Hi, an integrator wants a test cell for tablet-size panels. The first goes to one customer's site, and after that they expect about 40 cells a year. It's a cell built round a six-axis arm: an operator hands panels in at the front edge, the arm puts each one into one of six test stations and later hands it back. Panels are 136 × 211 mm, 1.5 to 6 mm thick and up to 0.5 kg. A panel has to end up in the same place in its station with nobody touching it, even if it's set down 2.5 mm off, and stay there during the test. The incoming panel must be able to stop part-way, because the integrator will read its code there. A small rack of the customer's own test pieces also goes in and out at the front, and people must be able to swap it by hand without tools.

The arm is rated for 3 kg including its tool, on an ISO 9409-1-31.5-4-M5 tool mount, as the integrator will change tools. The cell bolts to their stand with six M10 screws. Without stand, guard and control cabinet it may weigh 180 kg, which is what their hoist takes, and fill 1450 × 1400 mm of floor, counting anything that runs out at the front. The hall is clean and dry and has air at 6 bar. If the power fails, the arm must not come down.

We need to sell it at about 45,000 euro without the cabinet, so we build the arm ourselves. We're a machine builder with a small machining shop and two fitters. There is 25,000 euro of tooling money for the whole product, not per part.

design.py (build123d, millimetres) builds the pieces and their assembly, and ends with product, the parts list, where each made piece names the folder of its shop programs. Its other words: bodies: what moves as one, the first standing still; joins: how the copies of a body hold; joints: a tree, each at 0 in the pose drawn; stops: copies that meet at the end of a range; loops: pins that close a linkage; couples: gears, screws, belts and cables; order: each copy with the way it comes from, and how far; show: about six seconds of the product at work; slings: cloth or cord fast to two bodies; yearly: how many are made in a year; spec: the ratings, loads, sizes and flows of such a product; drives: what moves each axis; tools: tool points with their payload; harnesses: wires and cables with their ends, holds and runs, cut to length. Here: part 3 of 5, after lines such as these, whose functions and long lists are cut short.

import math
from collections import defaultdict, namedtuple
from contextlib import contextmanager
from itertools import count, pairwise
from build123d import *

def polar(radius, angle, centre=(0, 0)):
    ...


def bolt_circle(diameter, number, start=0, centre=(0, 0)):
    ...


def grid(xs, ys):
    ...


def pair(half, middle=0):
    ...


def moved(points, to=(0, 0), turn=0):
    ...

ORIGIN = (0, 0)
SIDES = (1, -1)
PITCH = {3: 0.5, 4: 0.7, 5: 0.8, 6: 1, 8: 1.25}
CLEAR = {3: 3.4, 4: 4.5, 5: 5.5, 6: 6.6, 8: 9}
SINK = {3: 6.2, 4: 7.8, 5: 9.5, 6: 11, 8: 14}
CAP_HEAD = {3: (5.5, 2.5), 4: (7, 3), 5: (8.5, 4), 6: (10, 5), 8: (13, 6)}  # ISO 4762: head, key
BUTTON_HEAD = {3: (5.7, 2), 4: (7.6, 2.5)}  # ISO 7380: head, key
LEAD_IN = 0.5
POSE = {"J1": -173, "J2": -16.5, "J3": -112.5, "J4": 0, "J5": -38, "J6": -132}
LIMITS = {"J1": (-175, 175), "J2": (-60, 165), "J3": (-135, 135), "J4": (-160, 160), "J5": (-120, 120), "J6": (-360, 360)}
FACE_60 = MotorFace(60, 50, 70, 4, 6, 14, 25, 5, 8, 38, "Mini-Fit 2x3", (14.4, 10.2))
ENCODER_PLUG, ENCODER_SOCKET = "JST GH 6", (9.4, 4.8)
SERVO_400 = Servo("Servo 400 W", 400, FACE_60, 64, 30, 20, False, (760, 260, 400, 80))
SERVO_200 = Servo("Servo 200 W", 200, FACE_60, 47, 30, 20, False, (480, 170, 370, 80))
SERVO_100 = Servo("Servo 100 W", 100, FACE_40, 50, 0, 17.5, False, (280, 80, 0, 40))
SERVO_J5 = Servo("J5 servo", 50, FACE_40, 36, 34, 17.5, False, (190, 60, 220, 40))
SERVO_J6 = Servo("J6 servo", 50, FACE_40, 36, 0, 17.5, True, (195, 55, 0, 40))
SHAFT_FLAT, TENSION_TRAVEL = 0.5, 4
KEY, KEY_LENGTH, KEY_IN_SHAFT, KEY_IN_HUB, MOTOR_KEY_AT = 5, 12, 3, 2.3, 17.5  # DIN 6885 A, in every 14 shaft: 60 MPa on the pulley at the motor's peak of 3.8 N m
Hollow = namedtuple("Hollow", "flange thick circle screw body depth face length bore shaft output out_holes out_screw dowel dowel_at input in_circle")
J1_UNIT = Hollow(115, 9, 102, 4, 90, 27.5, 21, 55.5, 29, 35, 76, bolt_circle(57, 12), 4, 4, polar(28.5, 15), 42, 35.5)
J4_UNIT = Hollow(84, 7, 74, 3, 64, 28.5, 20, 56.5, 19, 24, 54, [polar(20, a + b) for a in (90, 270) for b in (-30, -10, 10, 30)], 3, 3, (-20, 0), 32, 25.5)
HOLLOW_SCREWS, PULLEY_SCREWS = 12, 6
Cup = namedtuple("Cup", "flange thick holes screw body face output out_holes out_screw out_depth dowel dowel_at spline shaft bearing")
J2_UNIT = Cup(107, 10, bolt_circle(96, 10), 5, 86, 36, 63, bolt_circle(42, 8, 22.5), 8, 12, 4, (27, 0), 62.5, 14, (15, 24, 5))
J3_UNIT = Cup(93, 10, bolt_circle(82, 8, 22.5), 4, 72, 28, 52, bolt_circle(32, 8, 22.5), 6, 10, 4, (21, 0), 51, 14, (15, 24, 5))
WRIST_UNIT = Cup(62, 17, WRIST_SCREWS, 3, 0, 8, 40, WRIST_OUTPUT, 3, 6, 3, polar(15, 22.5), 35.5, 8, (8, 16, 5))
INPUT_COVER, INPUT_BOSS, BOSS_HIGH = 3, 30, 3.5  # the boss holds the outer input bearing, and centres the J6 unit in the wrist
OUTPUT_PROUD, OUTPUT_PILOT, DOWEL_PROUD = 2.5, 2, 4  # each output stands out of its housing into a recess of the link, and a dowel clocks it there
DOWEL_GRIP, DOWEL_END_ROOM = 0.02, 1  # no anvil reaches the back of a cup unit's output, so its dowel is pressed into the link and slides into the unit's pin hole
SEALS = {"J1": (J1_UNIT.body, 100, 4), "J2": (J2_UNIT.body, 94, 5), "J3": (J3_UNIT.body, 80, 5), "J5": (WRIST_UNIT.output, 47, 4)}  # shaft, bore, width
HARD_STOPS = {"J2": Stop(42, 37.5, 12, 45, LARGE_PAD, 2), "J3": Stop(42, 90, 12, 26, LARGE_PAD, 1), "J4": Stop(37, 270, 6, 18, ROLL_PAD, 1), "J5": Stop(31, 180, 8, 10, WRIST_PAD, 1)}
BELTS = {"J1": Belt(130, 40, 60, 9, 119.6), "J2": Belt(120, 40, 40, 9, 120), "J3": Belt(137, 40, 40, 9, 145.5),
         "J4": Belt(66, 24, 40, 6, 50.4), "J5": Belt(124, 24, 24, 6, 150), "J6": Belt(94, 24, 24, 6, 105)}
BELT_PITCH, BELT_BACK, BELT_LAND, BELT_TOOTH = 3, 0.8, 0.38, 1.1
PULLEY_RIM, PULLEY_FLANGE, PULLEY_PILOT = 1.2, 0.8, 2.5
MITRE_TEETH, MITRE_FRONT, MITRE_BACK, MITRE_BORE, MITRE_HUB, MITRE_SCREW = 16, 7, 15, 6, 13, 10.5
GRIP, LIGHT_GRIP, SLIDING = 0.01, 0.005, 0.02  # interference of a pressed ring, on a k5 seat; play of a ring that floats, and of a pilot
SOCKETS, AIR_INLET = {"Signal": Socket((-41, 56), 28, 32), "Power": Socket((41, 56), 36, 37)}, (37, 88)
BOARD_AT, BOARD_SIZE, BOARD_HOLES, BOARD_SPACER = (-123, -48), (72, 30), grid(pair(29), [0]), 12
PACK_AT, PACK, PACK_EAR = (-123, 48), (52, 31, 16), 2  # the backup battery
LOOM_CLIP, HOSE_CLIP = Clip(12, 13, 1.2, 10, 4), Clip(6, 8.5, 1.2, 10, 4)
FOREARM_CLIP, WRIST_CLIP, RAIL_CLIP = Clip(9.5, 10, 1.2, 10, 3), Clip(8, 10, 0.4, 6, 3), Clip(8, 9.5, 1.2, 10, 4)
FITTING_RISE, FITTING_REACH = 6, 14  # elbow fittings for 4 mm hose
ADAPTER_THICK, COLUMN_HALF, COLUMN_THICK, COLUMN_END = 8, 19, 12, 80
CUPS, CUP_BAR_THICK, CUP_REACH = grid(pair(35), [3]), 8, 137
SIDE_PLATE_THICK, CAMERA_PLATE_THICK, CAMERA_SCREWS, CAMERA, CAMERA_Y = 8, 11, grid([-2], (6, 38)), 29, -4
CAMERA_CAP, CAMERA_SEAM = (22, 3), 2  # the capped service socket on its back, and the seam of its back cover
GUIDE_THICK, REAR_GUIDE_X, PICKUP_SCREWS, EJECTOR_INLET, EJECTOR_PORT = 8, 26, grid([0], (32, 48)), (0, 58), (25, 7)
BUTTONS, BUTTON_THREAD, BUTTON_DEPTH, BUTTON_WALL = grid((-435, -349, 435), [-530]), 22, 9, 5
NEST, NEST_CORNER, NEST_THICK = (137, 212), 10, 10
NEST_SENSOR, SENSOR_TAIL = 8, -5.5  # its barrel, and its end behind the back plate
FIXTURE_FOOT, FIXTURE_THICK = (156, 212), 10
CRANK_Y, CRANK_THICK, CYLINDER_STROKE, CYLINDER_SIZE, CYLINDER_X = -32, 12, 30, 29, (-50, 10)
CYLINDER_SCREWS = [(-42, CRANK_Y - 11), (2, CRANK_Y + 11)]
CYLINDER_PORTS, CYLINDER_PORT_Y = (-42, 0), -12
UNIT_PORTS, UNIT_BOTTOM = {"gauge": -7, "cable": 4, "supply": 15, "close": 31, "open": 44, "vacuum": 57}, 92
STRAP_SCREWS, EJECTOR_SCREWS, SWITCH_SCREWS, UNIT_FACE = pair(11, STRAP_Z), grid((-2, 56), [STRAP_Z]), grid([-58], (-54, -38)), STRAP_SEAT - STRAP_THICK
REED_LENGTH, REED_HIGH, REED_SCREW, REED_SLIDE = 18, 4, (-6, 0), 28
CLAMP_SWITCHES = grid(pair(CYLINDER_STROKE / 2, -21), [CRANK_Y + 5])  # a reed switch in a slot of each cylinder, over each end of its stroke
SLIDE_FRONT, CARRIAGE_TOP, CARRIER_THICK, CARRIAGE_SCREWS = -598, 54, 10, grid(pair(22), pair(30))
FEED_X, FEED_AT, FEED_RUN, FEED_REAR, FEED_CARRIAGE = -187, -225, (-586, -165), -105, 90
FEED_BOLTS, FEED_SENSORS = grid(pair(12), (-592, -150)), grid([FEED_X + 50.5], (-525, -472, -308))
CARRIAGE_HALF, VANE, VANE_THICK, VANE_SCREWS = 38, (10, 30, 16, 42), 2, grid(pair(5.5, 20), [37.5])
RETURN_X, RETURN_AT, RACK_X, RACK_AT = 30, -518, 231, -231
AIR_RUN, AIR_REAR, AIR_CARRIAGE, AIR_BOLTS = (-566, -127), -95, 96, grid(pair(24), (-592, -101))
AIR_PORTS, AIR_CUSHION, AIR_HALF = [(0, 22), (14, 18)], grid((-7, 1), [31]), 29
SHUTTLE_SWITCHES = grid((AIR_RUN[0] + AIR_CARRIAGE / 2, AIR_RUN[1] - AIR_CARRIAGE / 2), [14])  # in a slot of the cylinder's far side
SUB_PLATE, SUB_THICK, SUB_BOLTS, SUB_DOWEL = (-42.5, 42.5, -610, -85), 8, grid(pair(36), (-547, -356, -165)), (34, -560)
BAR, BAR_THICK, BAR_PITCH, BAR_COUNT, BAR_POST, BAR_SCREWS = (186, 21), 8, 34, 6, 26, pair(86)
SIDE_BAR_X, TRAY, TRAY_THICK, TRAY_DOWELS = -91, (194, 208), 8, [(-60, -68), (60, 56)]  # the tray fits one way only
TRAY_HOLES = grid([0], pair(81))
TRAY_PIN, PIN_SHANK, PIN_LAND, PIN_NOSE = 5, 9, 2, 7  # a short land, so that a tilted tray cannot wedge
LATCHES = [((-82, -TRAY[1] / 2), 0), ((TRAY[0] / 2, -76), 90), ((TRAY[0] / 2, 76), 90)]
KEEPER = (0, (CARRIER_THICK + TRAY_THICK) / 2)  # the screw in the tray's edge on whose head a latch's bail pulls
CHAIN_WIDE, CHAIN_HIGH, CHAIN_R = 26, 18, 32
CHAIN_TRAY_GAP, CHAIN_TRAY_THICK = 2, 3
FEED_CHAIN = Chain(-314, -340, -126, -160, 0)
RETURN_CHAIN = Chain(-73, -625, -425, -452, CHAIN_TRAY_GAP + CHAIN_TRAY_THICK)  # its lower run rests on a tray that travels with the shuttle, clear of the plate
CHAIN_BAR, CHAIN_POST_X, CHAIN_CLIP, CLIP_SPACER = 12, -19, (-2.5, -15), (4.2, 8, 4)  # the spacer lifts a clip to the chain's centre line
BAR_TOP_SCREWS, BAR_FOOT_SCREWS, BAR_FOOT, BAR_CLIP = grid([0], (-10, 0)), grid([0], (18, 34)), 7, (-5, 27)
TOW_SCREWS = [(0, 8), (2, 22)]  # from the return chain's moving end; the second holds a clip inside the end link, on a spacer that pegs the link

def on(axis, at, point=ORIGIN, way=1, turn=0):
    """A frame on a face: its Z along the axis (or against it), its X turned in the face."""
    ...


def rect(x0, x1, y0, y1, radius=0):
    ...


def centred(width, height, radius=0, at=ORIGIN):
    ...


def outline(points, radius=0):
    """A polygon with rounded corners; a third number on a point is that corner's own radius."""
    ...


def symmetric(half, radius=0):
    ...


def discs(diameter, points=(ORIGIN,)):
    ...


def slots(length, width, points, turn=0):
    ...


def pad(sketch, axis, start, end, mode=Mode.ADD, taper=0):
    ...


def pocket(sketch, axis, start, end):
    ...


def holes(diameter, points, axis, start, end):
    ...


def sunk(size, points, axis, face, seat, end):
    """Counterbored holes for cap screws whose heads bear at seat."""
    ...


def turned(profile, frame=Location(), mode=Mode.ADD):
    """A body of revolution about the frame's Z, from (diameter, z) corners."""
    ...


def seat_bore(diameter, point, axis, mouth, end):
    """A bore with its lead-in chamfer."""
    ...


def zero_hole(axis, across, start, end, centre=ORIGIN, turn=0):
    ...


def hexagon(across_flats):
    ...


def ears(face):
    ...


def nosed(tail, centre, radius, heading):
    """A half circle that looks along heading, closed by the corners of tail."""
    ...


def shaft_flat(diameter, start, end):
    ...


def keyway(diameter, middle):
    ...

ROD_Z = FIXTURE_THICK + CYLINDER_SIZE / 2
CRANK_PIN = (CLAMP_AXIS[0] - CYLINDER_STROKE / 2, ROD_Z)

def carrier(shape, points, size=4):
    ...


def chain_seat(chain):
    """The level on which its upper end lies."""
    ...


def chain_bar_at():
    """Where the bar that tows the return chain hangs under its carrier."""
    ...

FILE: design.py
def make_chain_tray():
    """Its origin lies under the return chain's moving end. Its tip sags by 0.2"""
    bar = moved([chain_bar_at()], (RETURN_X - RETURN_CHAIN.x, RETURN_AT - RETURN_CHAIN.lower))[0]
    half, length, wing = CHAIN_WIDE / 2 - 1, RETURN_CHAIN.bend - RETURN_CHAIN.lower + 10, bar[0] + CHAIN_BAR / 2
    near, far = bar[1] + BAR_TOP_SCREWS[0][1] - 7, bar[1] + BAR_FOOT_SCREWS[1][1] + 7
    with BuildPart() as tray:
        pad(outline([(-half, 0), (half, 0), (half, near), (wing, near), (wing, far), (half, far + 20), (half, length), (-half, length)], 2), "z", 0, CHAIN_TRAY_THICK)
        holes(4, TOW_SCREWS + moved(BAR_FOOT_SCREWS, bar), "z", 0, CHAIN_TRAY_THICK)
    return tray.part


def make_chain_post():
    top, (outer, inner) = chain_seat(RETURN_CHAIN), pair(4, CHAIN_POST_X)
    with BuildPart() as post:
        pad(outline([(outer - 16, 0), (inner, 0), (inner, top - 9, 5.5), (6, top - 9), (6, top), (outer, top, 3), (outer, 6, 5.5), (outer - 16, 6)]), "y", -20, 5)
        holes(CLEAR[4], [(outer - 10, 0)], "z", 0, 6)
        holes(4, [ORIGIN, CHAIN_CLIP], "z", top - 9, top)
    return post.part


def bar_rows():
    return [BAR_PITCH * (k - (BAR_COUNT - 1) / 2) for k in range(BAR_COUNT)]


def latch_frame(at, turn):
    return Pos(*at, CARRIER_THICK / 2) * Rot(0, 0, turn) * on("y", 0, way=-1)

def make_rack_carrier():
    with BuildPart() as plate:
        add(carrier(centred(*TRAY, 5), TRAY_DOWELS, TRAY_PIN - 0.02))
        with Locations(*[latch_frame(*latch) for latch in LATCHES]):
            Hole(1.5, 6 + 4 * PITCH[3])
    return plate.part


def make_rack_tray():
    with BuildPart() as tray:
        pad(centred(*TRAY, 5), "z", 0, TRAY_THICK)
        for at in grid(pair(30), pair(42)):
            pocket(centred(38, 60, 6, at), "z", 0, TRAY_THICK)
        for at in TRAY_DOWELS:
            seat_bore(TRAY_PIN + 0.1, at, "z", 0, TRAY_THICK)
        holes(4, grid(BAR_SCREWS, bar_rows()), "z", 0, TRAY_THICK)
        holes(CLEAR[6], TRAY_HOLES, "z", 0, TRAY_THICK)
        with Locations(*[Pos(0, 0, -CARRIER_THICK) * latch_frame(*latch) * Pos(*KEEPER) for latch in LATCHES]):
            Hole(1.5, 5 + 4 * PITCH[3])
    return tray.part


def make_rack_bar():
    with BuildPart() as bar:
        pad(centred(*BAR, 1), "z", 0, BAR_THICK)
        pocket(rect(-80, 80, -BAR[1], 2.5 - BAR[1] / 2, 3.5), "z", BAR_THICK, BAR_THICK - 2)
        holes(7, grid(pair(35), [BAR[1] / 2 + 1]), "z", 0, BAR_THICK)
        sunk(4, grid(BAR_SCREWS, [0]), "z", BAR_THICK, 3, 0)
        sunk(3, grid((-65, -22, 22, 65), [2]), "z", BAR_THICK, 4, 0)
        holes(2.5, grid((-43.5, 0, 43.5), [2]) + grid((-54, -11, 33), [-4]), "z", 0, BAR_THICK)
    return bar.part


def make_bar_post():
    with BuildPart() as post:
        pad(rect(-13, 13, 0, BAR_POST), "x", -7, 7)
        pocket(centred(14, 16, 3.5, (0, BAR_POST / 2)), "x", 7, 5)
        holes(CLEAR[4], [ORIGIN], "z", 0, BAR_POST)
    return post.part


# Standard parts
def make_cap_screw(size, length):
    head, key = CAP_HEAD[size]
    with BuildPart() as screw:
        turned([(0, -length), (size, -length), (size, 0), (head, 0), (head, 0.9 * size), (0.9 * head, size), (0, size)])
        pocket(hexagon(key), "z", size, 0.45 * size)
    return screw.part


def make_button_screw(size, length):
    head, key = BUTTON_HEAD[size]
    with BuildPart() as screw:
        turned([(0, -length), (size, -length), (size, 0), (head, 0), (0.9 * head, 0.22 * size), (0.5 * head, 0.55 * size), (0, 0.55 * size)])
        pocket(hexagon(key), "z", 0.55 * size, 0.2 * size)
    return screw.part


def make_set_screw(size, length):
    with BuildPart() as screw:
        pad(discs(size), "z", 0, -length)
        pocket(hexagon(size / 2), "z", 0, -2)
    return screw.part


def make_dowel(size, length):
    with BuildPart() as pin:
        pad(discs(size), "z", 0, length)
        chamfer(pin.edges().filter_by(GeomType.CIRCLE), min(size / 10, LEAD_IN))
    return pin.part


def make_stop_pin(axis):
    return make_dowel(HARD_STOPS[axis].pin, HARD_STOPS[axis].length)


def make_parallel_key():
    with BuildPart() as key:
        pad(slots(KEY_LENGTH, KEY, [ORIGIN]), "z", 0, KEY)
        chamfer(key.faces().filter_by(Axis.Z).edges(), 0.3)
    return key.part


def make_locating_pin():
    with BuildPart() as pin:
        turned([(0, -PIN_SHANK), (TRAY_PIN - 1, -PIN_SHANK), (TRAY_PIN, LEAD_IN - PIN_SHANK), (TRAY_PIN, PIN_LAND), (TRAY_PIN - 2, PIN_NOSE - 1), (1, PIN_NOSE), (0, PIN_NOSE)])
    return pin.part


def make_ring(bore, outside, width):
    with BuildPart() as ring:
        turned([(bore, 0), (outside, 0), (outside, width), (bore, width)])
    return ring.part


def ball_track(bore, outside, width, play=0, mode=Mode.ADD):
    with Locations((0, 0, width / 2)):
        Torus((bore + outside) / 4, (outside - bore) / 7 + play, mode=mode)


def make_inner_ring(bore, outside, width):
    with BuildPart() as ring:
        add(make_ring(bore, bore + (outside - bore) / 3, width))
        ball_track(bore, outside, width, 0.05, Mode.SUBTRACT)
    return ring.part


def make_outer_ring(bore, outside, width):
    inside, lip = bore + (outside - bore) / 3 + 0.1, outside - (outside - bore) / 3
    with BuildPart() as ring:
        turned([(inside, 0.3), (lip, 0.3), (lip, 0), (outside, 0), (outside, width), (lip, width), (lip, width - 0.3), (inside, width - 0.3)])
        ball_track(bore, outside, width)
    return ring.part


def make_lip_seal(shaft, bore, width):
    rim, lip = bore + 0.2, shaft - 0.6  # as sold: the rim grips its bore and the lip its shaft
    with BuildPart() as seal:
        turned([(shaft + 2, 0), (rim, 0), (rim, width - LEAD_IN), (bore - 0.4, width), (bore - 2, width), (bore - 2, 1), (shaft + 3, 1), (shaft + 2, width - 1), (lip, width - 1), (lip, width - 1.5)])
    return seal.part


def make_grease_nipple():
    with BuildPart() as nipple:
        turned([(0, -6), (6, -6), (6, 0), (10, 0), (10, 7), (16, 7), (16, 8.5), (12, 10), (0, 10)])
        pad(hexagon(17), "z", 0, 4)
    return nipple.part


def make_nut(size, across_flats, high):
    with BuildPart() as nut:
        pad(hexagon(across_flats), "z", 0, high)
        holes(size, [ORIGIN], "z", 0, high)
    return nut.part


# Bought drive parts
def motor_section(face):
    with BuildSketch() as sketch:
        RectangleRounded(face.size, face.size, face.size / 10)
        for at in bolt_circle(face.circle + 17, 4, 45):  # flutes for the screws
            add(centred(12 + SINK[face.screw], 12 + SINK[face.screw], 3, at), mode=Mode.SUBTRACT)
    return sketch.sketch


def make_servo_stator(servo):
    face = servo.face
    with BuildPart() as stator:
        pad(centred(face.size, face.size, face.size / 10), "z", 0, -face.flange)
        pad(motor_section(face), "z", -face.flange, -servo.stator)
        pad(discs(face.pilot), "z", 0, 2.5)
        holes(CLEAR[face.screw], bolt_circle(face.circle, 4, 45), "z", 0, -face.flange)
        holes(face.shaft + 0.1, [ORIGIN], "z", 2.5, -servo.stator)
        holes(face.size / 2 + 1, [ORIGIN], "z", -9.8, 5.8 - servo.stator)
    return stator.part


def make_servo_rotor(servo):
    face = servo.face
    with BuildPart() as rotor:
        pad(discs(face.shaft), "z", face.shaft_length, -servo.stator - servo.brake - 4)
        pad(discs(face.size / 2), "z", -10, 6 - servo.stator)
        if face is FACE_60:
            keyway(face.shaft, MOTOR_KEY_AT)
        else:
            shaft_flat(face.shaft, 5, face.shaft_length)
    return rotor.part


def make_servo_brake(servo):
    with BuildPart() as brake:
        pad(motor_section(servo.face), "z", -servo.stator, -servo.stator - servo.brake)
        holes(servo.face.shaft + 1, [ORIGIN], "z", -servo.stator, -servo.stator - servo.brake)
    return brake.part


def servo_sockets(servo):
    """Frames on the mouths of the power socket and the encoder socket."""
    tail, apart = -servo.stator - servo.brake - servo.encoder, servo.face.size / 8
    if servo.tail_sockets:
        return [on("z", tail, (0, y), -1) for y in pair(apart)]
    return [on("x", servo.face.size / 2, (y, tail + servo.encoder / 2), turn=90) for y in pair(apart)]


def make_servo_encoder(servo):
    start = -servo.stator - servo.brake
    with BuildPart() as encoder:
        pad(motor_section(servo.face), "z", start, start - servo.encoder)
        holes(servo.face.shaft + 1, [ORIGIN], "z", start, start - 5)
        for socket, mouth in zip(servo_sockets(servo), (servo.face.socket, ENCODER_SOCKET)):
            with Locations(socket):
                Box(*mouth, 13, mode=Mode.SUBTRACT)
    return encoder.part


def make_hollow_housing(unit):
    well, bore = unit.output + 0.2, unit.shaft + 0.2
    with BuildPart() as housing:
        turned([(bore, -unit.depth), (unit.body - 1.6, -unit.depth), (unit.body, 0.8 - unit.depth), (unit.body, 0), (unit.flange, 0), (unit.flange, unit.thick),
                (unit.body, unit.thick), (unit.body, unit.face - OUTPUT_PROUD), (well, unit.face - OUTPUT_PROUD), (well, 2), (bore, 2)])
        holes(CLEAR[unit.screw], bolt_circle(unit.circle, HOLLOW_SCREWS), "z", 0, unit.thick)
    return housing.part


def dowel_length(unit):
    return 2 * unit.dowel + 2


def make_hollow_output(unit):
    with BuildPart() as output:
        turned([(unit.shaft + 0.9, 2.3), (unit.output, 2.3), (unit.output, unit.face), (unit.shaft + 0.9, unit.face)])
        holes(unit.out_screw, unit.out_holes, "z", unit.face, unit.face - 1.5 * unit.out_screw)
        holes(unit.dowel - DOWEL_GRIP, [unit.dowel_at], "z", unit.face, unit.face + DOWEL_PROUD - dowel_length(unit))
    return output.part


def input_end(unit):
    return unit.face + 1 - unit.length


def make_hollow_input(unit):
    end = input_end(unit)
    with BuildPart() as shaft:
        turned([(unit.bore, end), (unit.input, end), (unit.input, -unit.depth - 0.4), (unit.shaft, -unit.depth - 0.4), (unit.shaft, unit.face + 1), (unit.bore, unit.face + 1)])
        holes(3, bolt_circle(unit.in_circle, PULLEY_SCREWS), "z", end, end + 5)
    return shaft.part


def input_bearings(unit):
    """Where the input shaft's two ball bearings start: one in the output's hub and one in the input cover."""
    return unit.out_depth + 6 - unit.face - unit.bearing[2], unit.thick - INPUT_COVER


def make_cup_housing(unit):
    """Circular spline, outer ring of the crossed roller bearing and input cover. The flange seats on z = 0 and the output looks down."""
    (bore, outside, wide), (inner, outer), top = unit.bearing, input_bearings(unit), unit.thick + BOSS_HIGH
    front, race = OUTPUT_PROUD - unit.face if unit.body else 0, inner + wide + 0.3
    spigot = [(unit.body - 1.6, front), (unit.body, front + 0.8), (unit.body, 0)] if unit.body else []
    with BuildPart() as housing:
        turned([(unit.output + 0.2, front), *spigot, (unit.flange, 0), (unit.flange, unit.thick), (INPUT_BOSS, unit.thick), (INPUT_BOSS, top - LEAD_IN), (INPUT_BOSS - 1, top),
                (bore + 0.2, top), (bore + 0.2, outer + wide), (outside, outer + wide), (outside, outer), (unit.spline + 0.4, outer), (unit.spline + 0.4, race), (unit.output + 0.2, race)])
        holes(CLEAR[unit.screw], unit.holes, "z", 0, unit.thick)
        if unit is WRIST_UNIT:
            zero_hole("J6", "z", 0, unit.thick)
    return housing.part


def make_input_bearing(unit):
    bore, outside, wide = unit.bearing
    return make_ring(bore + 0.04, outside, wide)


def make_cup_output(unit):
    """Output flange with the flexspline's cup."""
    (_, outside, wide), seat = unit.bearing, input_bearings(unit)[0]
    race, rim = seat + wide, unit.thick - INPUT_COVER - 0.5
    with BuildPart() as output:
        turned([(0, -unit.face), (unit.output - 0.6, -unit.face), (unit.output, 0.3 - unit.face), (unit.output, race), (unit.spline, race), (unit.spline, rim), (unit.spline - 1.6, rim),
                (unit.spline - 1.6, race), (outside, race), (outside, seat), (0, seat)])
        holes(unit.out_screw, unit.out_holes, "z", -unit.face, unit.out_depth - unit.face)
        holes(unit.dowel + SLIDING, [unit.dowel_at], "z", -unit.face, DOWEL_PROUD + DOWEL_END_ROOM - unit.face)
    return output.part


def input_key_at(unit):
    return unit.thick + BOSS_HIGH + 0.3 + KEY_LENGTH / 2


def make_wave_generator(unit):
    (inner, outer), keyed = input_bearings(unit), unit.shaft == FACE_60.shaft
    end = unit.thick + (16.5 if keyed else 13)
    with BuildPart() as generator:
        pad(discs(unit.spline - 2), "z", outer - 7, outer - 0.3)
        pad(discs(unit.bearing[0]), "z", inner + 0.3, unit.thick + BOSS_HIGH)
        pad(discs(unit.shaft), "z", outer, end)
        if keyed:
            keyway(unit.shaft, input_key_at(unit))
        else:
            shaft_flat(unit.shaft, unit.thick + BOSS_HIGH + 1, end)
    return generator.part


def make_mitre_gear():
    """Module 1; the pitch cone's apex is the origin."""
    radius, small, lean = MITRE_TEETH / 2, 0.72, math.sqrt(0.5)
    flank = [(-1.4, 0.9), (0, 0.72), (0.9, 0.28)]  # height over the pitch cone, half thickness
    heel = [Vector(radius + h * lean, w, radius - h * lean) for h, w in flank + [(h, -w) for h, w in flank[::-1]]]
    root, back = 2 * (radius - 1.2 * lean), radius + 1.2 * lean
    with BuildPart() as gear:
        turned([(MITRE_BORE, small * back), (small * root, small * back), (root, back), (MITRE_HUB, back), (MITRE_HUB, MITRE_BACK - 1), (10.4, MITRE_BACK),
                (MITRE_BORE, MITRE_BACK)])
        holes(3, [(0, MITRE_SCREW)], "x", 0, MITRE_HUB)
        tooth = loft([Face(Wire.make_polygon([p * k for p in heel])) for k in (small + 0.01, 0.99)], mode=Mode.PRIVATE)
        with PolarLocations(0, MITRE_TEETH):
            add(tooth)
    return gear.part


def pitch_radius(teeth):
    return teeth * BELT_PITCH / (2 * math.pi)


def pulley_blank(teeth, width, flanges=SIDES):
    tip, half = pitch_radius(teeth) - BELT_LAND, width / 2 + PULLEY_RIM
    groove = [(-1.15, 0), (-0.65, 1.28), (0.65, 1.28), (1.15, 0)]  # along the rim, depth
    with BuildPart() as pulley:
        pad(outline([polar(tip - depth, 360 * k / teeth + math.degrees(u / tip)) for k in range(teeth) for u, depth in groove]), "z", *pair(half - PULLEY_FLANGE))
        for side in flanges:
            pad(discs(2 * tip + 4), "z", side * (half - PULLEY_FLANGE), side * half)
    return pulley.part


def make_pulley(teeth, width, face, flanges=SIDES):
    """A driven pulley guides its belt between two flanges. A motor's pulley has one, on the motor's side, so that the belt slides on over its end."""
    with BuildPart() as pulley:
        add(pulley_blank(teeth, width, flanges))
        holes(face.shaft + 0.02, [ORIGIN], "z", *pair(width))
        if face is FACE_60:
            pocket(rect(0, face.shaft / 2 + KEY_IN_HUB, *pair(KEY / 2)), "z", *pair(width))
        for axis in "xy":
            holes(face.screw, [ORIGIN], axis, 0, pitch_radius(teeth))
    return pulley.part


def make_ring_pulley(belt, unit):
    half = belt.width / 2 + PULLEY_RIM
    with BuildPart() as pulley:
        add(pulley_blank(belt.driven, belt.width))
        holes(unit.bore, [ORIGIN], "z", -half, half)
        holes(unit.input + 0.03, [ORIGIN], "z", half - PULLEY_PILOT, half)
        holes(CLEAR[3], bolt_circle(unit.in_circle, PULLEY_SCREWS), "z", -half, half)
    return pulley.part


def belt_run(belt):
    """Pitch radii, the straight runs' slope and their length."""
    r1, r2 = pitch_radius(belt.motor), pitch_radius(belt.driven)
    slope = math.asin((r1 - r2) / belt.centres)
    return r1, r2, math.degrees(slope), belt.centres * math.cos(slope)


def belt_point(belt, s, out):
    """The point s along the loop, clockwise from the top of the motor's pulley, and out from the pitch line."""
    r1, r2, slope, run = belt_run(belt)
    far, wrap = (belt.centres, 0), r2 * math.radians(180 - 2 * slope)
    if s < run:
        return polar(s, -slope, polar(r1 + out, 90 - slope))
    if s < run + wrap:
        return polar(r2 + out, 90 - slope - math.degrees((s - run) / r2), far)
    if s < 2 * run + wrap:
        return polar(s - run - wrap, 180 + slope, polar(r2 + out, slope - 90, far))
    return polar(r1 + out, slope - 90 - math.degrees((s - 2 * run - wrap) / r1))


def pulley_turns(belt):
    """How far each pulley stands turned for its grooves to take the belt's teeth."""
    r1, r2, slope, run = belt_run(belt)
    return 90 - slope + math.degrees(BELT_PITCH / 2 / r1), 90 - slope - math.degrees((BELT_PITCH / 2 - run) % BELT_PITCH / r2)


def make_belt(belt):
    r1, r2, slope, _ = belt_run(belt)
    tooth = [(-1, 0), (-0.5, BELT_TOOTH), (0.5, BELT_TOOTH), (1, 0)]
    a, b = polar(r1 + BELT_BACK, 90 - slope), polar(r2 + BELT_BACK, 90 - slope, (belt.centres, 0))
    with BuildPart() as loop:
        with BuildSketch() as section:
            with BuildLine():
                Line(b, a)
                ThreePointArc(a, (-r1 - BELT_BACK, 0), (a[0], -a[1]))
                Line((a[0], -a[1]), (b[0], -b[1]))
                ThreePointArc((b[0], -b[1]), (belt.centres + r2 + BELT_BACK, 0), b)
            make_face()
            add(outline([belt_point(belt, (k + 0.5) * BELT_PITCH + u, -BELT_LAND - depth) for k in range(belt.teeth) for u, depth in tooth]), mode=Mode.SUBTRACT)
        pad(section.sketch, "z", *pair(belt.width / 2))
    return loop.part


# Bought electrical and air parts
def make_clip(bore, reach, band, wide, screw):
    radius = bore / 2 + band
    with BuildPart() as clip:
        pad(discs(2 * radius, [(0, radius)]), "y", *pair(wide / 2))
        pad(rect(0, reach + screw + 0.5, 0, 2 * band), "y", *pair(wide / 2))
        holes(bore, [(0, radius)], "y", *pair(wide / 2))
        holes(screw + 0.4, [(reach, 0)], "z", 0, 2 * band)
    return clip.part


def make_base_socket(size):
    with BuildPart() as socket:
        turned([(0, -12), (size, -12), (size, 0), (size + 6, 0), (size + 6, 4), (size + 2, 4), (size + 2, 10), (size + 4, 10), (size + 4, 30), (size + 1, 32), (size - 4, 32), (size - 4, 14), (0, 14)])
    return socket.part


def make_socket_nut(size):
    return make_ring(size, size + 5, 4)


def make_battery_pack():
    long, wide, high = PACK
    with BuildPart() as pack:
        pad(symmetric([(wide / 2, 0, 0), (wide / 2, high, 7)]), "x", *pair(long / 2))
        pad(slots(long + 14, 9, [ORIGIN]), "z", 0, PACK_EAR)
        holes(CLEAR[3], BOARD_HOLES, "z", 0, PACK_EAR)
    return pack.part


def make_bulkhead(shank):
    with BuildPart() as port:
        turned([(2.5, -shank), (8, -shank), (8, 0), (12, 0), (12, 3), (9, 3), (9, 11), (5, 11), (5, 4), (2.5, 4)])
    return port.part


def make_elbow_fitting():
    with BuildPart() as fitting:
        pad(discs(5), "z", 0, -4)
        pad(hexagon(8), "z", 0, 2)
        pad(discs(8), "z", 2, FITTING_RISE + 4)
        pad(discs(7.5, [(0, FITTING_RISE)]), "x", 0, FITTING_REACH)
        holes(2.5, [ORIGIN], "z", -4, FITTING_RISE)
        holes(4.1, [(0, FITTING_RISE)], "x", -2, FITTING_REACH)
    return fitting.part


def make_cup_stem():
    foot = CUP_REACH - COLUMN_END - 18
    with BuildPart() as stem:
        turned([(0, -22), (6.5, -22), (6.5, -17), (6, -17), (6, -11), (8, -11), (8, 19), (5, 19), (5, 21), (7.5, 21), (7.5, foot - 8), (10, foot - 8), (10, foot), (5, foot), (5, foot - 6), (0, foot - 6)])
        with Locations(*[(0, 0, 22 + 2 * k) for k in range(5)]):
            Torus(4, 0.5)
    return stem.part


def make_suction_cup():
    with BuildPart() as cup:
        turned([(2, -5), (5, -5), (5, 0), (14, 0), (14, 4), (25, 7), (17, 10), (27, 12.5), (20, 14.5), (30, 17), (30, 18), (26, 18), (14, 14.5), (2, 14.5)])
    return cup.part


def make_pickup_ejector():
    with BuildPart() as ejector:
        pad(rect(-6.5, 6.5, 18, 74, 1), "z", 0, 14)
        sunk(3, PICKUP_SCREWS, "z", 14, 10, 0)
        holes(5, [EJECTOR_INLET], "z", 14, 9)
        holes(4.1, [EJECTOR_PORT], "x", -6.5, 6.5)
    return ejector.part


def make_camera():
    with BuildPart() as camera:
        pad(centred(CAMERA, CAMERA, 2, (CAMERA / 2, CAMERA_Y)), "z", -4, 46)
        holes(3, CAMERA_SCREWS, "x", 0, 7)
        holes(25.4, [(CAMERA / 2, CAMERA_Y)], "z", 46, 41)  # C-mount
        holes(3.5, grid(pair(8, CAMERA / 2), [39]), "y", *pair(0.6, CAMERA_Y + CAMERA / 2))  # screws of its case
        pocket(centred(CAMERA + 2, CAMERA + 2, at=(CAMERA / 2, CAMERA_Y)) - centred(CAMERA - 1, CAMERA - 1, 2, (CAMERA / 2, CAMERA_Y)), "z", *pair(0.3, CAMERA_SEAM))
        pad(discs(11, [CAMERA_CAP]), "z", -4, -20)
    return camera.part


def make_lens():
    with BuildPart() as lens:
        turned([(0, -4), (25.4, -4), (25.4, 0), (28, 0), (28, 5), (32, 5), (32, 44), (31, 45), (27, 45), (25, 42), (0, 42)])
    return lens.part


def make_panel_sensor():
    with BuildPart() as sensor:
        pad(centred(16, 17, 1), "z", 0, 24)
        sunk(3, [ORIGIN], "z", 24, 19, 0)
    return sensor.part


def switch_slot(play=0):
    """The T section of a reed switch, and with play that of its slot."""
    return symmetric([(2.7 + play, -REED_HIGH), (2.7 + play, -1.2), (2 + play, -1.2), (2 + play, 0)])


def make_clamp_cylinder():
    axis, top = [(CRANK_Y, ROD_Z)], FIXTURE_THICK + CYLINDER_SIZE
    with BuildPart() as barrel:
        pad(centred(CYLINDER_SIZE, CYLINDER_SIZE, 1, axis[0]), "x", *CYLINDER_X)
        pad(discs(8, grid(CYLINDER_PORTS, [ROD_Z])), "y", CRANK_Y, CYLINDER_PORT_Y)
        holes(2.5, grid(CYLINDER_PORTS, [ROD_Z]), "y", CRANK_Y, CYLINDER_PORT_Y)
        holes(16.1, axis, "x", CYLINDER_X[0] + 8, CYLINDER_X[0] + 20 + CYLINDER_STROKE)
        holes(8.1, axis, "x", CYLINDER_X[0] + 8, CYLINDER_X[1])
        holes(CLEAR[3], CYLINDER_SCREWS, "z", FIXTURE_THICK, top)
        pocket(Pos(CLAMP_SWITCHES[0][1], top) * switch_slot(0.1), "x", *CYLINDER_X)
    return barrel.part


def make_reed_switch():
    with BuildPart() as switch:
        pad(switch_slot(), "x", *pair(REED_LENGTH / 2))
        holes(3, [REED_SCREW], "z", 0, -REED_HIGH)
    return switch.part


def make_nest_sensor():
    tip = 2 * NEST_THICK - 0.5
    with BuildPart() as sensor:
        turned([(0, SENSOR_TAIL), (NEST_SENSOR - 2, SENSOR_TAIL), (NEST_SENSOR, SENSOR_TAIL + 1), (NEST_SENSOR, tip - LEAD_IN), (NEST_SENSOR - 1, tip), (0, tip)])
    return sensor.part


def make_clamp_piston():
    """Piston, rod and fork with its pin, drawn in"""
    axis = [(CRANK_Y, ROD_Z)]
    with BuildPart() as piston:
        pad(discs(16, axis), "x", CYLINDER_X[0] + 8, CYLINDER_X[0] + 20)
        pad(discs(8, axis), "x", CYLINDER_X[0] + 8, CYLINDER_X[1] + 2)
        pad(nosed([(CYLINDER_X[1] + 2, ROD_Z + 6, 0), (CYLINDER_X[1] + 2, ROD_Z - 6, 0)], CRANK_PIN, 6, 0), "y", *pair(10, CRANK_Y))
        pocket(centred(24, CRANK_THICK + 1, 0, (CRANK_PIN[0], CRANK_Y)), "z", *pair(6, ROD_Z))
        pad(discs(5, [CRANK_PIN]), "y", *pair(11, CRANK_Y))
    return piston.part


def make_vacuum_unit():
    rear = UNIT_FACE
    with BuildPart() as unit:
        pad(rect(-12, 65, UNIT_BOTTOM, 158), "x", rear, rear - 16)
        pad(rect(-12, 65, 158, 171, 1), "x", rear - 1, rear - 15)  # filter
        holes(4, grid([rear - 8], (-4, 57)), "z", 171, 170)
        pad(rect(65, 72, 96, 150), "x", rear, rear - 16)
        pad(rect(72, 86, 120, 152), "x", rear - 1, rear - 16)  # valves
        pad(rect(72, 90, 94, 106), "x", rear - 1, rear - 16)
        pad(discs(9, grid([rear - 8], (100, 126, 140))), "y", 84, 100)
        pad(rect(-8, 14, 122, 150, 2), "x", rear - 16, rear - 19)  # plug
        holes(5.5, [(52, 149)], "x", rear - 16, rear - 15)  # screw of its case
        holes(4.1, grid([rear - 8], UNIT_PORTS.values()), "z", UNIT_BOTTOM, UNIT_BOTTOM + 6)
        sunk(3, EJECTOR_SCREWS, "x", rear - 16, rear - 13, rear)
    return unit.part


def make_vacuum_switch():
    with BuildPart() as switch:
        pad(rect(-91, -65, -62, -30, 1), "z", FIXTURE_THICK + 2, FIXTURE_THICK + 34)
        pad(rect(-78, -53, -60, -32, 1), "z", FIXTURE_THICK, FIXTURE_THICK + 2)
        pocket(rect(-58, -34, 28, 40), "x", -91, -90.5)
        pocket(rect(-71, -65, -50, -42), "z", FIXTURE_THICK + 34, FIXTURE_THICK + 32)  # catch of its back cover
        holes(CLEAR[3], SWITCH_SCREWS, "z", FIXTURE_THICK, FIXTURE_THICK + 2)
    return switch.part


def make_feed_slide():
    with BuildPart() as slide:
        pad(symmetric([(33, 0), (33, 8), (30, 8), (30, 12), (33, 12), (33, 18), (30, 18), (30, 22), (33, 22), (33, 32), (20, 32), (20, 42), (32, 42), (32, 45), (29, 47)]), "y", *FEED_RUN)
        for span in ((SLIDE_FRONT, FEED_RUN[0]), (FEED_RUN[1], FEED_REAR)):
            pad(symmetric([(33, 0), (33, 45), (30, 47)]), "y", *span)
        sunk(5, FEED_BOLTS, "z", 47, 20, 0)
        holes(10, [(0, 24)], "y", SLIDE_FRONT, SLIDE_FRONT + 2)
        pad(discs(5, [(0, 24)]), "y", SLIDE_FRONT + 0.5, SLIDE_FRONT + 2)  # end of its ball screw
        pad(discs(5.5, grid(pair(28), (4, 16))), "y", SLIDE_FRONT, SLIDE_FRONT - 1.5)  # screws of its end cap
    return slide.part


def make_feed_carriage():
    with BuildPart() as carriage:
        pad(rect(*pair(CARRIAGE_HALF), 32.1, CARRIAGE_TOP), "y", *pair(FEED_CARRIAGE / 2))
        pocket(symmetric([(20.1, 32), (20.1, 41.9), (33, 41.9), (33, 47.4)]), "y", *pair(FEED_CARRIAGE / 2))
        holes(5, CARRIAGE_SCREWS, "z", CARRIAGE_TOP, 47.4)
        holes(3, VANE_SCREWS, "x", CARRIAGE_HALF, CARRIAGE_HALF - 6)
    return carriage.part


def make_feed_motor():
    with BuildPart() as motor:
        pad(centred(37, 37, 4, (0, 24)), "y", 0, 118)
        for side, corner, span in ((42, 3, (0, 24)), (40, 4, (25, 77)), (41, 4, (78, 118))):  # coupling, motor and encoder, with a seam between them
            pad(centred(side, side, corner, (0, 24)), "y", *span)
        pad(centred(30, 16, 2, (0, 108)), "z", 40, 52)
        pad(discs(11, [(0, 62)]), "z", 40, 52)
        pad(discs(7, [(0, 62)]), "z", 52, 62)
        pad(discs(6, [(0, 110)]), "z", 52, 78)
    return motor.part


def make_slot_sensor():
    with BuildPart() as sensor:
        pad(rect(-17, 5, -13, 13, 1), "z", 0, 4)
        pad(rect(-17, -6, -8, 8), "z", 4, 24)
        pocket(rect(-13.5, -9.5, -8, 8), "z", 14, 24)
        holes(CLEAR[4], [ORIGIN], "z", 0, 4)
    return sensor.part


def make_air_slide():
    with BuildPart() as slide:
        pad(outline([(-29, SUB_THICK), (29, SUB_THICK), (29, 18), (26, 18), (26, 23), (29, 23), (29, 34), (14, 34), (14, 35), (-12, 35), (-12, 31), (-16, 31), (-16, 36), (-29, 36),
                     (-29, 23), (-26, 23), (-26, 18), (-29, 18)]), "y", *AIR_RUN)
        for end, stop in zip((SLIDE_FRONT, AIR_REAR), AIR_RUN):
            pad(rect(-30, 30, SUB_THICK, 38, 1), "y", end, stop)
            pad(rect(-31, 31, 38, 50, 1), "y", (end + stop) / 2, stop)
            holes(7, AIR_PORTS, "y", end, end + math.copysign(2, stop - end))
            holes(4, AIR_CUSHION, "y", end, end + math.copysign(1, stop - end))  # cushion screws
            holes(7, [((end + stop) / 2, 26)], "x", 30, 29)  # plugged side port
            holes(4, grid((-5, 5), [stop + math.copysign(10, stop - end)]), "z", 35, 34)  # screws of its sealing band
        pad(discs(8, [(6, 44)]), "y", AIR_RUN[1], AIR_REAR - 3)  # shock absorber, and its lock nut
        pad(Pos(6, 44) * hexagon(11), "y", AIR_RUN[1], AIR_REAR - 12)
        pocket(Pos(-AIR_HALF, SHUTTLE_SWITCHES[0][1]) * Rot(0, 0, 90) * switch_slot(0.1), "y", *AIR_RUN)
        for (y, z), side in zip(SHUTTLE_SWITCHES, SIDES):  # where the switches enter the slot
            pocket(centred(REED_LENGTH + 2, 6, at=(y - side * REED_SLIDE, z)), "x", -AIR_HALF, REED_HIGH - AIR_HALF)
        sunk(5, AIR_BOLTS, "z", 38, 31, SUB_THICK)
    return slide.part


def make_air_carriage():
    with BuildPart() as carriage:
        pad(rect(-34, 34, 18.1, CARRIAGE_TOP), "y", *pair(AIR_CARRIAGE / 2))
        pocket(symmetric([(26.1, 18), (26.1, 22.9), (29.1, 22.9), (29.1, 36.1)]), "y", *pair(AIR_CARRIAGE / 2))
        holes(5, CARRIAGE_SCREWS, "z", CARRIAGE_TOP, CARRIAGE_TOP - 9)
    return carriage.part


def make_cable_chain(chain):
    _, lower, bend, upper, _ = chain
    lug, middle = 2 * CHAIN_R, CHAIN_R + CHAIN_HIGH / 2

    def band(half):
        with BuildSketch() as sketch:
            for radius, mode in ((CHAIN_R + half, Mode.ADD), (CHAIN_R - half, Mode.SUBTRACT)):
                add(nosed([(lower, middle + radius, 0), (lower, middle - radius, 0)], (bend, middle), radius, 0), mode=mode)
            add(rect(lower, upper, middle, 3 * middle), mode=Mode.SUBTRACT)
        return sketch.sketch

    with BuildPart() as links:
        pad(band(CHAIN_HIGH / 2), "x", *pair(CHAIN_WIDE / 2))
        pocket(band(CHAIN_HIGH / 2 - 2), "x", *pair(CHAIN_WIDE / 2 - 2))
        pad(rect(-10, 10, upper - 15, upper), "z", lug, lug + 2)
        holes(CLEAR[4], [(0, upper - 8)], "z", lug, lug + 2)
        sunk(4, moved([(0, 12) if chain is FEED_CHAIN else TOW_SCREWS[0]], (0, lower)), "z", CHAIN_HIGH, 2, 0)
        if chain is RETURN_CHAIN:
            holes(CLIP_SPACER[1] + 0.2, moved(TOW_SCREWS[1:], (0, lower)), "z", 0, CHAIN_HIGH)
    return links.part


def make_toggle_latch():
    bail = KEEPER[1] + CAP_HEAD[3][0] / 2
    with BuildPart() as latch:
        pad(rect(-7, 7, -22, 4.5), "z", 0, 2)
        pad(outline([(-34, 4), (-22, 1), (-5, 1), (-5, 9), (-22, 9), (-34, 7)]), "x", -6, 6)
        for side in SIDES:
            pad(rect(side * 5, side * 7, -12, bail + 2), "z", 3, 5)
        pad(rect(-7, 7, bail, bail + 2), "z", 0, 5)
        holes(CLEAR[3], [ORIGIN], "z", 0, 2)
    return latch.part


def make_start_button():
    with BuildPart() as button:
        turned([(0, -BUTTON_DEPTH), (BUTTON_THREAD, -BUTTON_DEPTH), (BUTTON_THREAD, 0), (32, 0), (32, 5), (29, 6.5), (0, 6.5)])
    return button.part


# The list of pieces. Each copy is entered once, in the order of assembly, with its body and the way it comes in.
PIECES, PLACES, BODIES = {}, defaultdict(list), defaultdict(list, cell=[])
JOINS, JOINTS, COUPLES, DRIVES, LOOPS, STOPS, SLINGS, STEPS = [], [], [], [], [], [], [], [[]]
ENDS, HOLDS = {}, {}
ALUMINIUM, CAST, WHITE, GREY = "aluminium 6061-T6", "aluminium A356", "#dcdcdc", "#9c9c9c anodised aluminium"


def made(names, material, finish):
    for name in names.split(", "):
        PIECES[name] = {"folder": name.lower().replace(" ", "_"), "material": material, "finish": finish}


def bought(name, sold_as, material, finish, grams, threads=(), **more):
    PIECES[name] = {"bought": sold_as, "material": material, "finish": finish, "grams": grams, **({"threads": list(threads)} if threads else {}), **more}


def thread(size, points, axis, start, end, male=False, pitch=None):
    return [{"male": male, "d": size, "pitch": pitch or PITCH[size], "from": list(on(axis, start, p).position), "to": list(on(axis, end, p).position)} for p in points]


made("Base, Shoulder, Upper arm, Elbow, Forearm", CAST, f"{WHITE} paint")
made("Shoulder cover, Arm cover, Forearm cover, Box cover, Shoulder lid, Elbow cap", "ABS", f"{WHITE} paint")  # no gap at a cover is wider than 1: IP40
made("Wrist housing, Wrist hub", ALUMINIUM, "aluminium")
made("Trunnion, Cross shaft, Pinion shaft, Stop block", "steel C45", "blackened steel")
made("Stop dog, Stop shoe", "alloy steel 42CrMo4", "blackened steel")  # from quenched and tempered bar
made("Waist buffer", "rubber", "black rubber")  # cast polyurethane sheet of 95 Shore A
made("Stop pad, Roll stop pad, Wrist stop pad", "rubber", "black rubber")  # cast polyurethane sheet of 70 Shore D
made("Tool flange, Clamp shaft, Tie rod", "stainless steel 303", "stainless steel")
made("Waist liner, Forearm liner", "acetal (POM)", "white plastic")
made("Large motor plate, Shoulder motor plate, Small motor plate, Tie tab, Loom bridge, Bottom plate, Connector plate, Forearm hatch, Sensor vane", "mild steel S235", "zinc steel")
made("Keeper ring, Wrist bracket, Chain tray", "mild steel S235", "zinc steel")
made("User plate", "aluminium 5052-H32", f"{WHITE} paint")
made("Connector gasket, Vacuum gasket", "rubber NBR", "black rubber")
made("Battery board", "FR4", "green plastic")
made("Tool adapter, Tool column, Cup bar, Edge guide, Face plate, Back plate, Fixture foot, Fixture support, Clamp post, Clamp stop, Rear strap, Sub plate, Bar post, Chain bar, Chain post", ALUMINIUM, GREY)
made("Rack bar", ALUMINIUM, "#8f8a84 anodised aluminium")
made("Tool rail", ALUMINIUM, "#0f8585 anodised aluminium")
made("Side plate, Rack tray", ALUMINIUM, "#dcdc00 anodised aluminium")
made("Camera plate", ALUMINIUM, "#d070d0 anodised aluminium")
made("Clamp crank", ALUMINIUM, "#b010b0 anodised aluminium")
made("Feed carrier, Return carrier, Rack carrier", ALUMINIUM, "#10c8d0 anodised aluminium")
made("Cell plate", ALUMINIUM, "#6dd96c paint")
made("Edge locator", "acetal (POM)", "#a0a0a0 plastic")
made("Clamp finger", "phenolic laminate", "#c85f0a plastic")

for servo in (SERVO_400, SERVO_200, SERVO_100, SERVO_J5, SERVO_J6):
    sold = f"AC servo motor 200 V {servo.watts} W, {servo.face.size} square, 17-bit absolute encoder, shaft with {'keyway' if servo.face is FACE_60 else 'flat'}"
    sold += ", 24 V spring brake" if servo.brake else ""
    for part, finish, grams in zip(("stator", "rotor", "brake", "encoder"), ("black paint", "steel", "dark grey paint", "black plastic"), servo.grams):
        if grams:
            bought(f"{servo.name} {part}", sold, "steel", finish, grams)
for axis, unit, sold, grams in (("J1", J1_UNIT, "hollow unit 25, 80 to 1, 63 N m, bore 29", (1428, 420, 200)), ("J4", J4_UNIT, "hollow unit 17, 50 to 1, 16 N m, bore 19", (680, 200, 120))):
    sold = f"strain wave reducer, {sold}"
    bought(f"{axis} reducer housing", sold, "alloy steel", "grey steel", grams[0])
    bought(f"{axis} reducer output", sold, "bearing steel", "bright steel", grams[1], thread(unit.out_screw, unit.out_holes, "z", unit.face, unit.face - 1.5 * unit.out_screw))
    bought(f"{axis} wave generator", sold, "alloy steel", "bright steel", grams[2], thread(3, bolt_circle(unit.in_circle, PULLEY_SCREWS), "z", input_end(unit), input_end(unit) + 5))
    bought(f"{axis} ring pulley", f"timing pulley HTD 3M, {BELTS[axis].driven} teeth, {BELTS[axis].width} mm belt, bore {unit.bore}, six bolt holes", "aluminium", "aluminium", BELTS[axis].driven - 15)
for axis, unit, sold, grams in (("J2", J2_UNIT, "unit 25, 160 to 1, 67 N m", (900, 450, 150)), ("J3", J3_UNIT, "unit 20, 100 to 1, 40 N m", (600, 280, 100)),
                                ("J5", WRIST_UNIT, "short unit 14, 80 to 1, 7.8 N m", (230, 100, 40)), ("J6", WRIST_UNIT, "short unit 14, 50 to 1, 5.4 N m", (230, 100, 40))):
    sold = f"strain wave reducer with crossed roller bearing and input shaft on two ball bearings, {sold}, shaft {unit.shaft} with {'flat' if unit is WRIST_UNIT else 'keyway'}"
    bought(f"{axis} input bearing", sold, "bearing steel", "ground steel", round(unit.bearing[0] / 2))
    bought(f"{axis} reducer housing", sold, "alloy steel", "bright steel", grams[0])
    bought(f"{axis} reducer output", sold, "bearing steel", "bright steel", grams[1], thread(unit.out_screw, unit.out_holes, "z", -unit.face, unit.out_depth - unit.face))
    bought(f"{axis} wave generator", sold, "alloy steel", "bright steel", grams[2])
for axis, belt in BELTS.items():
    bought(f"{axis} belt", f"timing belt round-tooth 3 mm, {belt.width} wide, endless, {BELT_PITCH * belt.teeth} long, {belt.teeth} teeth", "rubber", "black rubber", round(belt.teeth * belt.width / 150), flexible=True)
for kind, flanges in (("pulley", "two flanges"), ("motor pulley", "one flange")):
    bought(f"Large {kind}", f"timing pulley HTD 3M, 40 teeth, 9 mm belt, bore 14 with keyway DIN 6885, two M4 at 90 degrees, {flanges}", "aluminium", "aluminium", 29,
           thread(4, [ORIGIN], "x", 7 + KEY_IN_HUB, 17) + thread(4, [ORIGIN], "y", 7, 17))
    bought(f"Small {kind}", f"timing pulley HTD 3M, 24 teeth, 6 mm belt, bore 8, two M3 at 90 degrees, {flanges}", "aluminium", "aluminium", 8,
           thread(3, [ORIGIN], "x", 4, 9.5) + thread(3, [ORIGIN], "y", 4, 9.5))
bought("Parallel key", f"parallel key DIN6885 A {KEY} x {KEY} x {KEY_LENGTH}, steel C45", "steel C45", "bright steel", 2.14)
bought("Mitre gear", "mitre gear module 1, 16 teeth, bore 6, hardened", "steel", "blackened steel", 7, thread(3, [(0, MITRE_SCREW)], "x", MITRE_BORE / 2, MITRE_HUB / 2))
bought("Support bearing outer", "thin section bearing 50 x 65 x 7, radial, 6.1 kN", "bearing steel", "ground steel", 30)
bought("Support bearing inner", "thin section bearing 50 x 65 x 7, radial, 6.1 kN", "bearing steel", "ground steel", 21)
PIECES.update({f"{kind} bearing {ring}": {"bought": f"BEARING {number}"} for kind, number in (("Shaft", 688), ("Pinion", 698)) for ring in ("outer", "inner")})
PIECES.update({"Thin nut": {"bought": "ISO4035 M8x1"}, "Earth nut": {"bought": "ISO4032 M4"}, "Clip nut": {"bought": "ISO4032 M3"}})
for axis, sizes in SEALS.items():
    bought(f"{axis} seal", "radial lip seal {} x {} x {}, NBR".format(*sizes), "rubber NBR", "black rubber", round(sizes[0] / 15))
for axis, stop in HARD_STOPS.items():
    bought(f"{axis} stop pin", f"hardened dowel pin {stop.pin} m6 x {stop.length}, steel, DIN 6325", "hardened steel, 60 HRC", "ground steel", round(stop.pin ** 2 * stop.length / 162, 1))
bought("Locating pin", "hardened and ground dowel pin 5 m6 x 16 with bullet nose", "hardened steel, 60 HRC", "ground steel", 2)
bought("Grease nipple", "button head grease nipple M6, head 16, DIN 3404", "steel", "zinc steel", 12, thread(6, [ORIGIN], "z", 0, -6, True))
bought("Loom clip", f"nylon P-clip {LOOM_CLIP.bore} mm, 10 wide, M4, black", "PA6", "black plastic", 1.3, flexible=True)
bought("Hose clip", f"nylon P-clip {HOSE_CLIP.bore} mm, 10 wide, M4", "PA6", "#9c9c9c plastic", 0.7, flexible=True)
bought("Wrist clip", f"stainless P-clip {WRIST_CLIP.bore} mm, 6 wide, M3", "stainless steel", "stainless steel", 0.8, flexible=True)
bought("Forearm clip", f"heat-stabilised nylon P-clip {FOREARM_CLIP.bore} mm, 10 wide, M3, black, 105 C", "PA6", "black plastic", 0.9, flexible=True)
bought("Rail clip", f"nylon P-clip {RAIL_CLIP.bore} mm, 10 wide, M4", "PA6", "#9c9c9c plastic", 0.7, flexible=True)
bought("Battery pack", "lithium battery pack 3.6 V 5.2 Ah, two ER14505 cells side by side with a fuse, in a case with a lead", "ABS", "black plastic", 46)
bought("Earth lock washer", "spring lock washer M4, DIN 127 B, 4.1 x 7.6 x 0.9", "spring steel", "zinc steel", 0.2)
bought("Board spacer", "nylon spacer sleeve 3.2 x 6 x 12", "PA6", "white plastic", 0.3)
bought("Clip spacer", "aluminium spacer sleeve {} x {} x {}".format(*CLIP_SPACER), "aluminium", "aluminium", 0.4)
for name, contacts, grams in (("Signal", "female crimp contacts of size 20, 60 V 5 A, key position W", 50), ("Power", "male crimp contacts of size 16, 250 V 13 A, leading earth contacts, key position N", 80)):
    _, size, number = SOCKETS[name]
    bought(f"{name} socket", f"circular panel socket M{size}, {number} {contacts}", "zinc", "black paint", grams, thread(size, [ORIGIN], "z", 0, -12, True, 1.5))
    bought(f"{name} socket nut", f"round panel nut M{size} x 1.5", "brass", "nickel", round(size / 3.6), thread(size, [ORIGIN], "z", 0, 4, pitch=1.5))
bought("Tool socket", "circular connector M8, 8 pins, panel, 30 V 1.5 A", "brass", "nickel", 8, thread(8, [ORIGIN], "z", 0, -14, True, 1))
bought("Elbow fitting", "push-in swivel elbow M5 for 4 mm hose, with seal ring", "brass", "nickel", 4, thread(5, [ORIGIN], "z", 0, -4, True))
bought("Air inlet", "push-in bulkhead fitting for 4 mm hose, M8 x 1", "brass", "nickel", 8, thread(8, [ORIGIN], "z", 0, -10, True, 1))
bought("Cup stem", "sprung suction cup stem M8 x 1, 10 mm stroke, M5 port", "brass", "#d880d8 paint", 24,
       thread(8, [ORIGIN], "z", -11, 19, True, 1) + thread(5, [ORIGIN], "z", CUP_REACH - COLUMN_END - 18, CUP_REACH - COLUMN_END - 24))
bought("Suction cup", "bellows suction cup 30 mm, 2.5 folds, silicone, M5 male, 24 N", "silicone", "#e090e0 plastic", 8, thread(5, [ORIGIN], "z", 0, -5, True))
bought("Pickup ejector", "compact vacuum ejector with filter and switch, 24 V", "aluminium", "#909090 plastic", 35, thread(5, [EJECTOR_INLET], "z", 14, 9))
bought("Camera", "smart camera 29 x 29, C-mount, RS-485, 24 V 3 W", "aluminium", "#969696 paint", 80,
       thread(3, CAMERA_SCREWS, "x", 0, 7) + thread(25.4, [(CAMERA / 2, CAMERA_Y)], "z", 46, 41, pitch=0.8))
bought("Lens", "C-mount lens 25 mm", "aluminium", "#d06a14 paint", 70, thread(25.4, [ORIGIN], "z", 0, -4, True, 0.8))
bought("Panel sensor", "diffuse photoelectric sensor 24 V", "ABS", "#a8b0cc plastic", 12)
bought("Nest sensor", "diffuse photoelectric sensor 24 V, smooth barrel 8 x 25", "ABS", "#a01818 plastic", 4)
sold = "compact air cylinder 16 x 30, side mounted, with rod fork and magnetic piston, 121 N at 6 bar"
for part, grams in (("Clamp cylinder", 105), ("Clamp piston", 45)):
    bought(part, sold, "aluminium", "aluminium", grams)
bought("Reed switch", "cylinder switch 24 V for a 4 mm T-slot, with lead", "ABS", "black plastic", 1, thread(3, [REED_SCREW], "z", 0, -REED_HIGH))
bought("Clamp bush", "sintered bronze bush 6 x 8 x 12", "bronze", "bronze", 2)
bought("Vacuum unit", "vacuum ejector unit with filter, supply valve, and 5/2 clamp valve with regulator, 24 V 2 W", "ABS", "#484848 plastic", 190)
bought("Vacuum switch", "digital vacuum switch 24 V with foot bracket", "ABS", "#b8c0dc plastic", 45)
sold = "ball screw slide 66 wide, 330 stroke, lead 10, with 100 W servo motor"
bought("Feed slide", sold, "aluminium", "#bcc4dc paint", 2700)
bought("Feed carriage", sold, "aluminium", "aluminium", 400, thread(5, CARRIAGE_SCREWS, "z", CARRIAGE_TOP, 47.4) + thread(3, VANE_SCREWS, "x", CARRIAGE_HALF, CARRIAGE_HALF - 6))
bought("Feed motor", sold, "aluminium", "#a4aac4 paint", 550)
sold = "rodless air cylinder with guide and magnetic piston, bore 20, 343 stroke, 157 N at 5 bar"
bought("Air slide", sold, "aluminium", "#a0a0a0 paint", 1900)
bought("Air carriage", sold, "aluminium", "aluminium", 400, thread(5, CARRIAGE_SCREWS, "z", CARRIAGE_TOP, CARRIAGE_TOP - 9))
bought("Slot sensor", "slot photo sensor 24 V with foot", "ABS", "#34343c plastic", 6)
bought("Feed chain", "cable chain 26 x 18, radius 32, 350 long, with end brackets", "PA6", "#9c9c9c plastic", 70, flexible=True)
bought("Return chain", "cable chain 26 x 18, radius 32, 330 long, with end brackets", "PA6", "#9c9c9c plastic", 66, flexible=True)
bought("Toggle latch", "small toggle latch with sprung bail, stainless, 200 N", "stainless steel", "stainless steel", 14)
bought("Start button", "flat piezo push button M22 x 1, green, 24 V", "ABS", "#00d000 plastic", 15, thread(BUTTON_THREAD, [ORIGIN], "z", 0, -BUTTON_DEPTH, True, 1))
bought("Button nut", "panel nut M22 x 1, 25 across flats", "brass", "nickel", 4, thread(BUTTON_THREAD, [ORIGIN], "z", 0, 3, pitch=1))


def at(frame, *point):
    return [round(v, 4) for v in (frame * Pos(*point)).position] if point else [round(v, 4) for v in frame.position]


def towards(frame, *way):
    return [round(v, 7) for v in (frame * Pos(*(way or (0, 0, 1)))).position - frame.position]


def enter(piece, body, frame):
    PLACES[piece].append(frame)
    BODIES[body].append(f"{piece}-{len(PLACES[piece])}")
    return BODIES[body][-1]


def step(copies, way, travel):
    STEPS[-1].append({"put": copies, "from": way, "travel": travel})
    return copies


def put(piece, body, frame, way=None, travel=40):
    """One copy, which comes in along its own Z unless another way is given."""
    return step([enter(piece, body, frame)], way or towards(frame), travel)[0]


def by_way_of(frame, *moves):
    """Gives the last step a way in of several moves, told from its place outward."""
    STEPS[-1][-1] = {"put": STEPS[-1][-1]["put"], "path": [towards(frame, *move) for move in moves]}


def screws(size, length, body, frames, kind="Cap", travel=0, aside=None):
    """Screws that go straight in; or, with aside, each is brought over its hole by a move across.
    Those that join metal in the arm and in all that moves get medium threadlocker; cover screws and earth screws go in dry."""
    piece = f"{kind} screw M{size}x{length}"
    PIECES[piece] = {"bought": f"{dict(Cap='ISO4762', Button='ISO7380', Set='ISO4026')[kind]} M{size}x{length}"}
    if not aside:
        step([enter(piece, body, frame) for frame in frames], towards(frames[0]), travel or length + (12 if kind == "Set" else 1))
    for frame, across in zip(frames, aside or ()):
        STEPS[-1].append({"put": [enter(piece, body, frame)], "path": [towards(frame, 0, 0, length + 3), across] + [towards(frame, 0, 0, travel)] * bool(travel)})


def dowel(size, length, body, frame, seat):
    """A pin that is pressed in against the frame's Z, until its tip is at the frame's origin."""
    piece = f"Dowel {size}x{length}"
    PIECES[piece] = {"bought": f"ISO2338 {size}x{length}"}
    JOINS.append([put(piece, body, frame), seat, "press"])


def spots(frame, points, axis, face, way=1):
    return [frame * on(axis, face, point, way) for point in points]


@contextmanager
def bench(name, way, travel):
    """What is put inside is built aside first, and goes in as one."""
    STEPS.append([])
    yield
    steps = STEPS.pop()
    STEPS[-1].append({"group": name, "steps": steps})
    step([f"@{name}"], way, travel)


def hinge(name, parent, body, frame, limits=None):
    JOINTS.append({"name": name, "type": "hinge", "on": parent, "moves": body, "at": at(frame), "axis": towards(frame), **({"range": list(limits)} if limits else {})})


def arm_axis(name, parent, body, frame):
    hinge(name, parent, body, frame, [limit - POSE[name] for limit in LIMITS[name]])


def fit_reducer(axis, unit, frames, housing_body, output_body, ratio):
    """A strain wave unit; its input turns on the housing's body. A hollow unit carries the dowel in its output."""
    housing, output, shaft = frames
    with bench(f"{axis} reducer", towards(housing), 60):
        parts = [enter(f"{axis} reducer housing", housing_body, housing), enter(f"{axis} reducer output", output_body, output), enter(f"{axis} wave generator", f"{axis} input", shaft)]
        if isinstance(unit, Cup):
            parts += [enter(f"{axis} input bearing", body, frame * Pos(0, 0, z)) for body, frame, z in zip((output_body, housing_body), (output, housing), input_bearings(unit))]
        step(parts, towards(housing), 10)
        if isinstance(unit, Hollow):
            dowel(unit.dowel, dowel_length(unit), output_body, output * on("z", unit.face + DOWEL_PROUD - dowel_length(unit), unit.dowel_at), parts[1])
    hinge(f"{axis} input", housing_body, f"{axis} input", housing)
    COUPLES.append({"follows": f"{axis} input", "drive": axis, "ratio": ratio, "between": [parts[2], parts[1]], "unit": True})
    return parts


def fit_link_dowel(unit, body, output, link):
    """It is pressed into the link before the cup unit meets it, with the anvil on the back of the link's wall."""
    dowel(unit.dowel, dowel_length(unit), body, output * on("z", DOWEL_PROUD - dowel_length(unit) - unit.face, unit.dowel_at), link)


def fit_key(body, frame, shaft):
    JOINS.append([put("Parallel key", body, frame * on("x", FACE_60.shaft / 2 - KEY_IN_SHAFT, turn=90), travel=10), shaft, "press"])


def fit_set_screws(face, body, frame):
    """One on the shaft's key or flat, and one a quarter turn on."""
    length = 2 * face.screw - 2
    for axis, tip in (("x", KEY - KEY_IN_SHAFT if face is FACE_60 else -SHAFT_FLAT), ("y", 0)):
        screws(face.screw, length, body, [frame * on(axis, face.shaft / 2 + tip + length)], "Set")


def fit_pulley(face, body, frame, kind="pulley"):
    pulley = put(f"{'Large' if face is FACE_60 else 'Small'} {kind}", body, frame, travel=25)
    fit_set_screws(face, body, frame)
    return pulley


def fit_mitre_gear(body, frame):
    gear = put("Mitre gear", body, frame, towards(frame, 0, 0, -1), 20)
    screws(3, 4, body, [frame * on("x", MITRE_BORE / 2 - SHAFT_FLAT + 4, (0, MITRE_SCREW))], "Set")
    return gear


def fit_ring_pulley(axis, unit, frame):
    half = BELTS[axis].width / 2 + PULLEY_RIM
    pulley = put(f"{axis} ring pulley", f"{axis} input", frame, towards(frame, 0, 0, -1), 150)
    screws(3, 12 if unit is J1_UNIT else 10, f"{axis} input", spots(frame, bolt_circle(unit.in_circle, PULLEY_SCREWS), "z", -half, -1))
    return pulley


def pulley_frames(axis, frame):
    """Where the two pulleys stand, from the belt's frame on the motor's axis."""
    near, far = pulley_turns(BELTS[axis])
    return frame * Rot(0, 0, near), frame * Pos(BELTS[axis].centres, 0, 0) * Rot(0, 0, far)


def fit_motor(axis, servo, body, flange, belt, rating, socket_turn=0, behind=False):
    """A servo with its plate and pulley. The plate is screwed down from the pulley's side, or from behind."""
    face, rotor_body, case = servo.face, f"{axis} rotor", flange * Rot(0, 0, socket_turn)
    wheel = pulley_frames(axis, belt)[0]
    with bench(f"{axis} motor", towards(flange, 0, 0, -1 if behind else 1), 130):
        stator = enter(f"{servo.name} stator", body, case)
        rotor = enter(f"{servo.name} rotor", rotor_body, Pos(flange.position - wheel.position) * wheel)
        rest = [enter(f"{servo.name} {part}", body, case) for part in (("brake", "encoder") if servo.brake else ("encoder",))]
        step([stator, rotor, *rest], towards(flange), 10)
        put("Shoulder motor plate" if axis == "J2" else "Large motor plate" if face is FACE_60 else "Small motor plate", body, flange)
        screws(face.screw, 2 * face.screw + 2, body, spots(flange, bolt_circle(face.circle, 4, 45), "z", -face.flange, -1))
        if face is FACE_60:
            fit_key(rotor_body, PLACES[f"{servo.name} rotor"][-1] * Pos(0, 0, MOTOR_KEY_AT), rotor)
        pulley = fit_pulley(face, rotor_body, wheel, "motor pulley")
    screws(face.screw, 4 * face.screw - 4, body, spots(flange, ears(face), "z", *((0, -1) if behind else (face.plate, 1))))
    hinge(rotor_body, body, rotor_body, flange)
    DRIVES.append({"joint": axis, "by": [stator, rotor], **dict(zip(("rated", "peak", "speed"), rating)), "brake": bool(servo.brake), **({"with": "J5"} if axis == "J6" else {})})
    for kind, plug, socket in zip(("power", "encoder"), (face.plug, ENCODER_PLUG), servo_sockets(servo)):
        ENDS[f"{axis} {kind}"] = {"on": rest[-1], "by": plug, "at": at(case * socket), "out": towards(case * socket), "row": towards(case * socket, 1, 0, 0),
                                  "keyed": "by the length of its branch"}
    return pulley
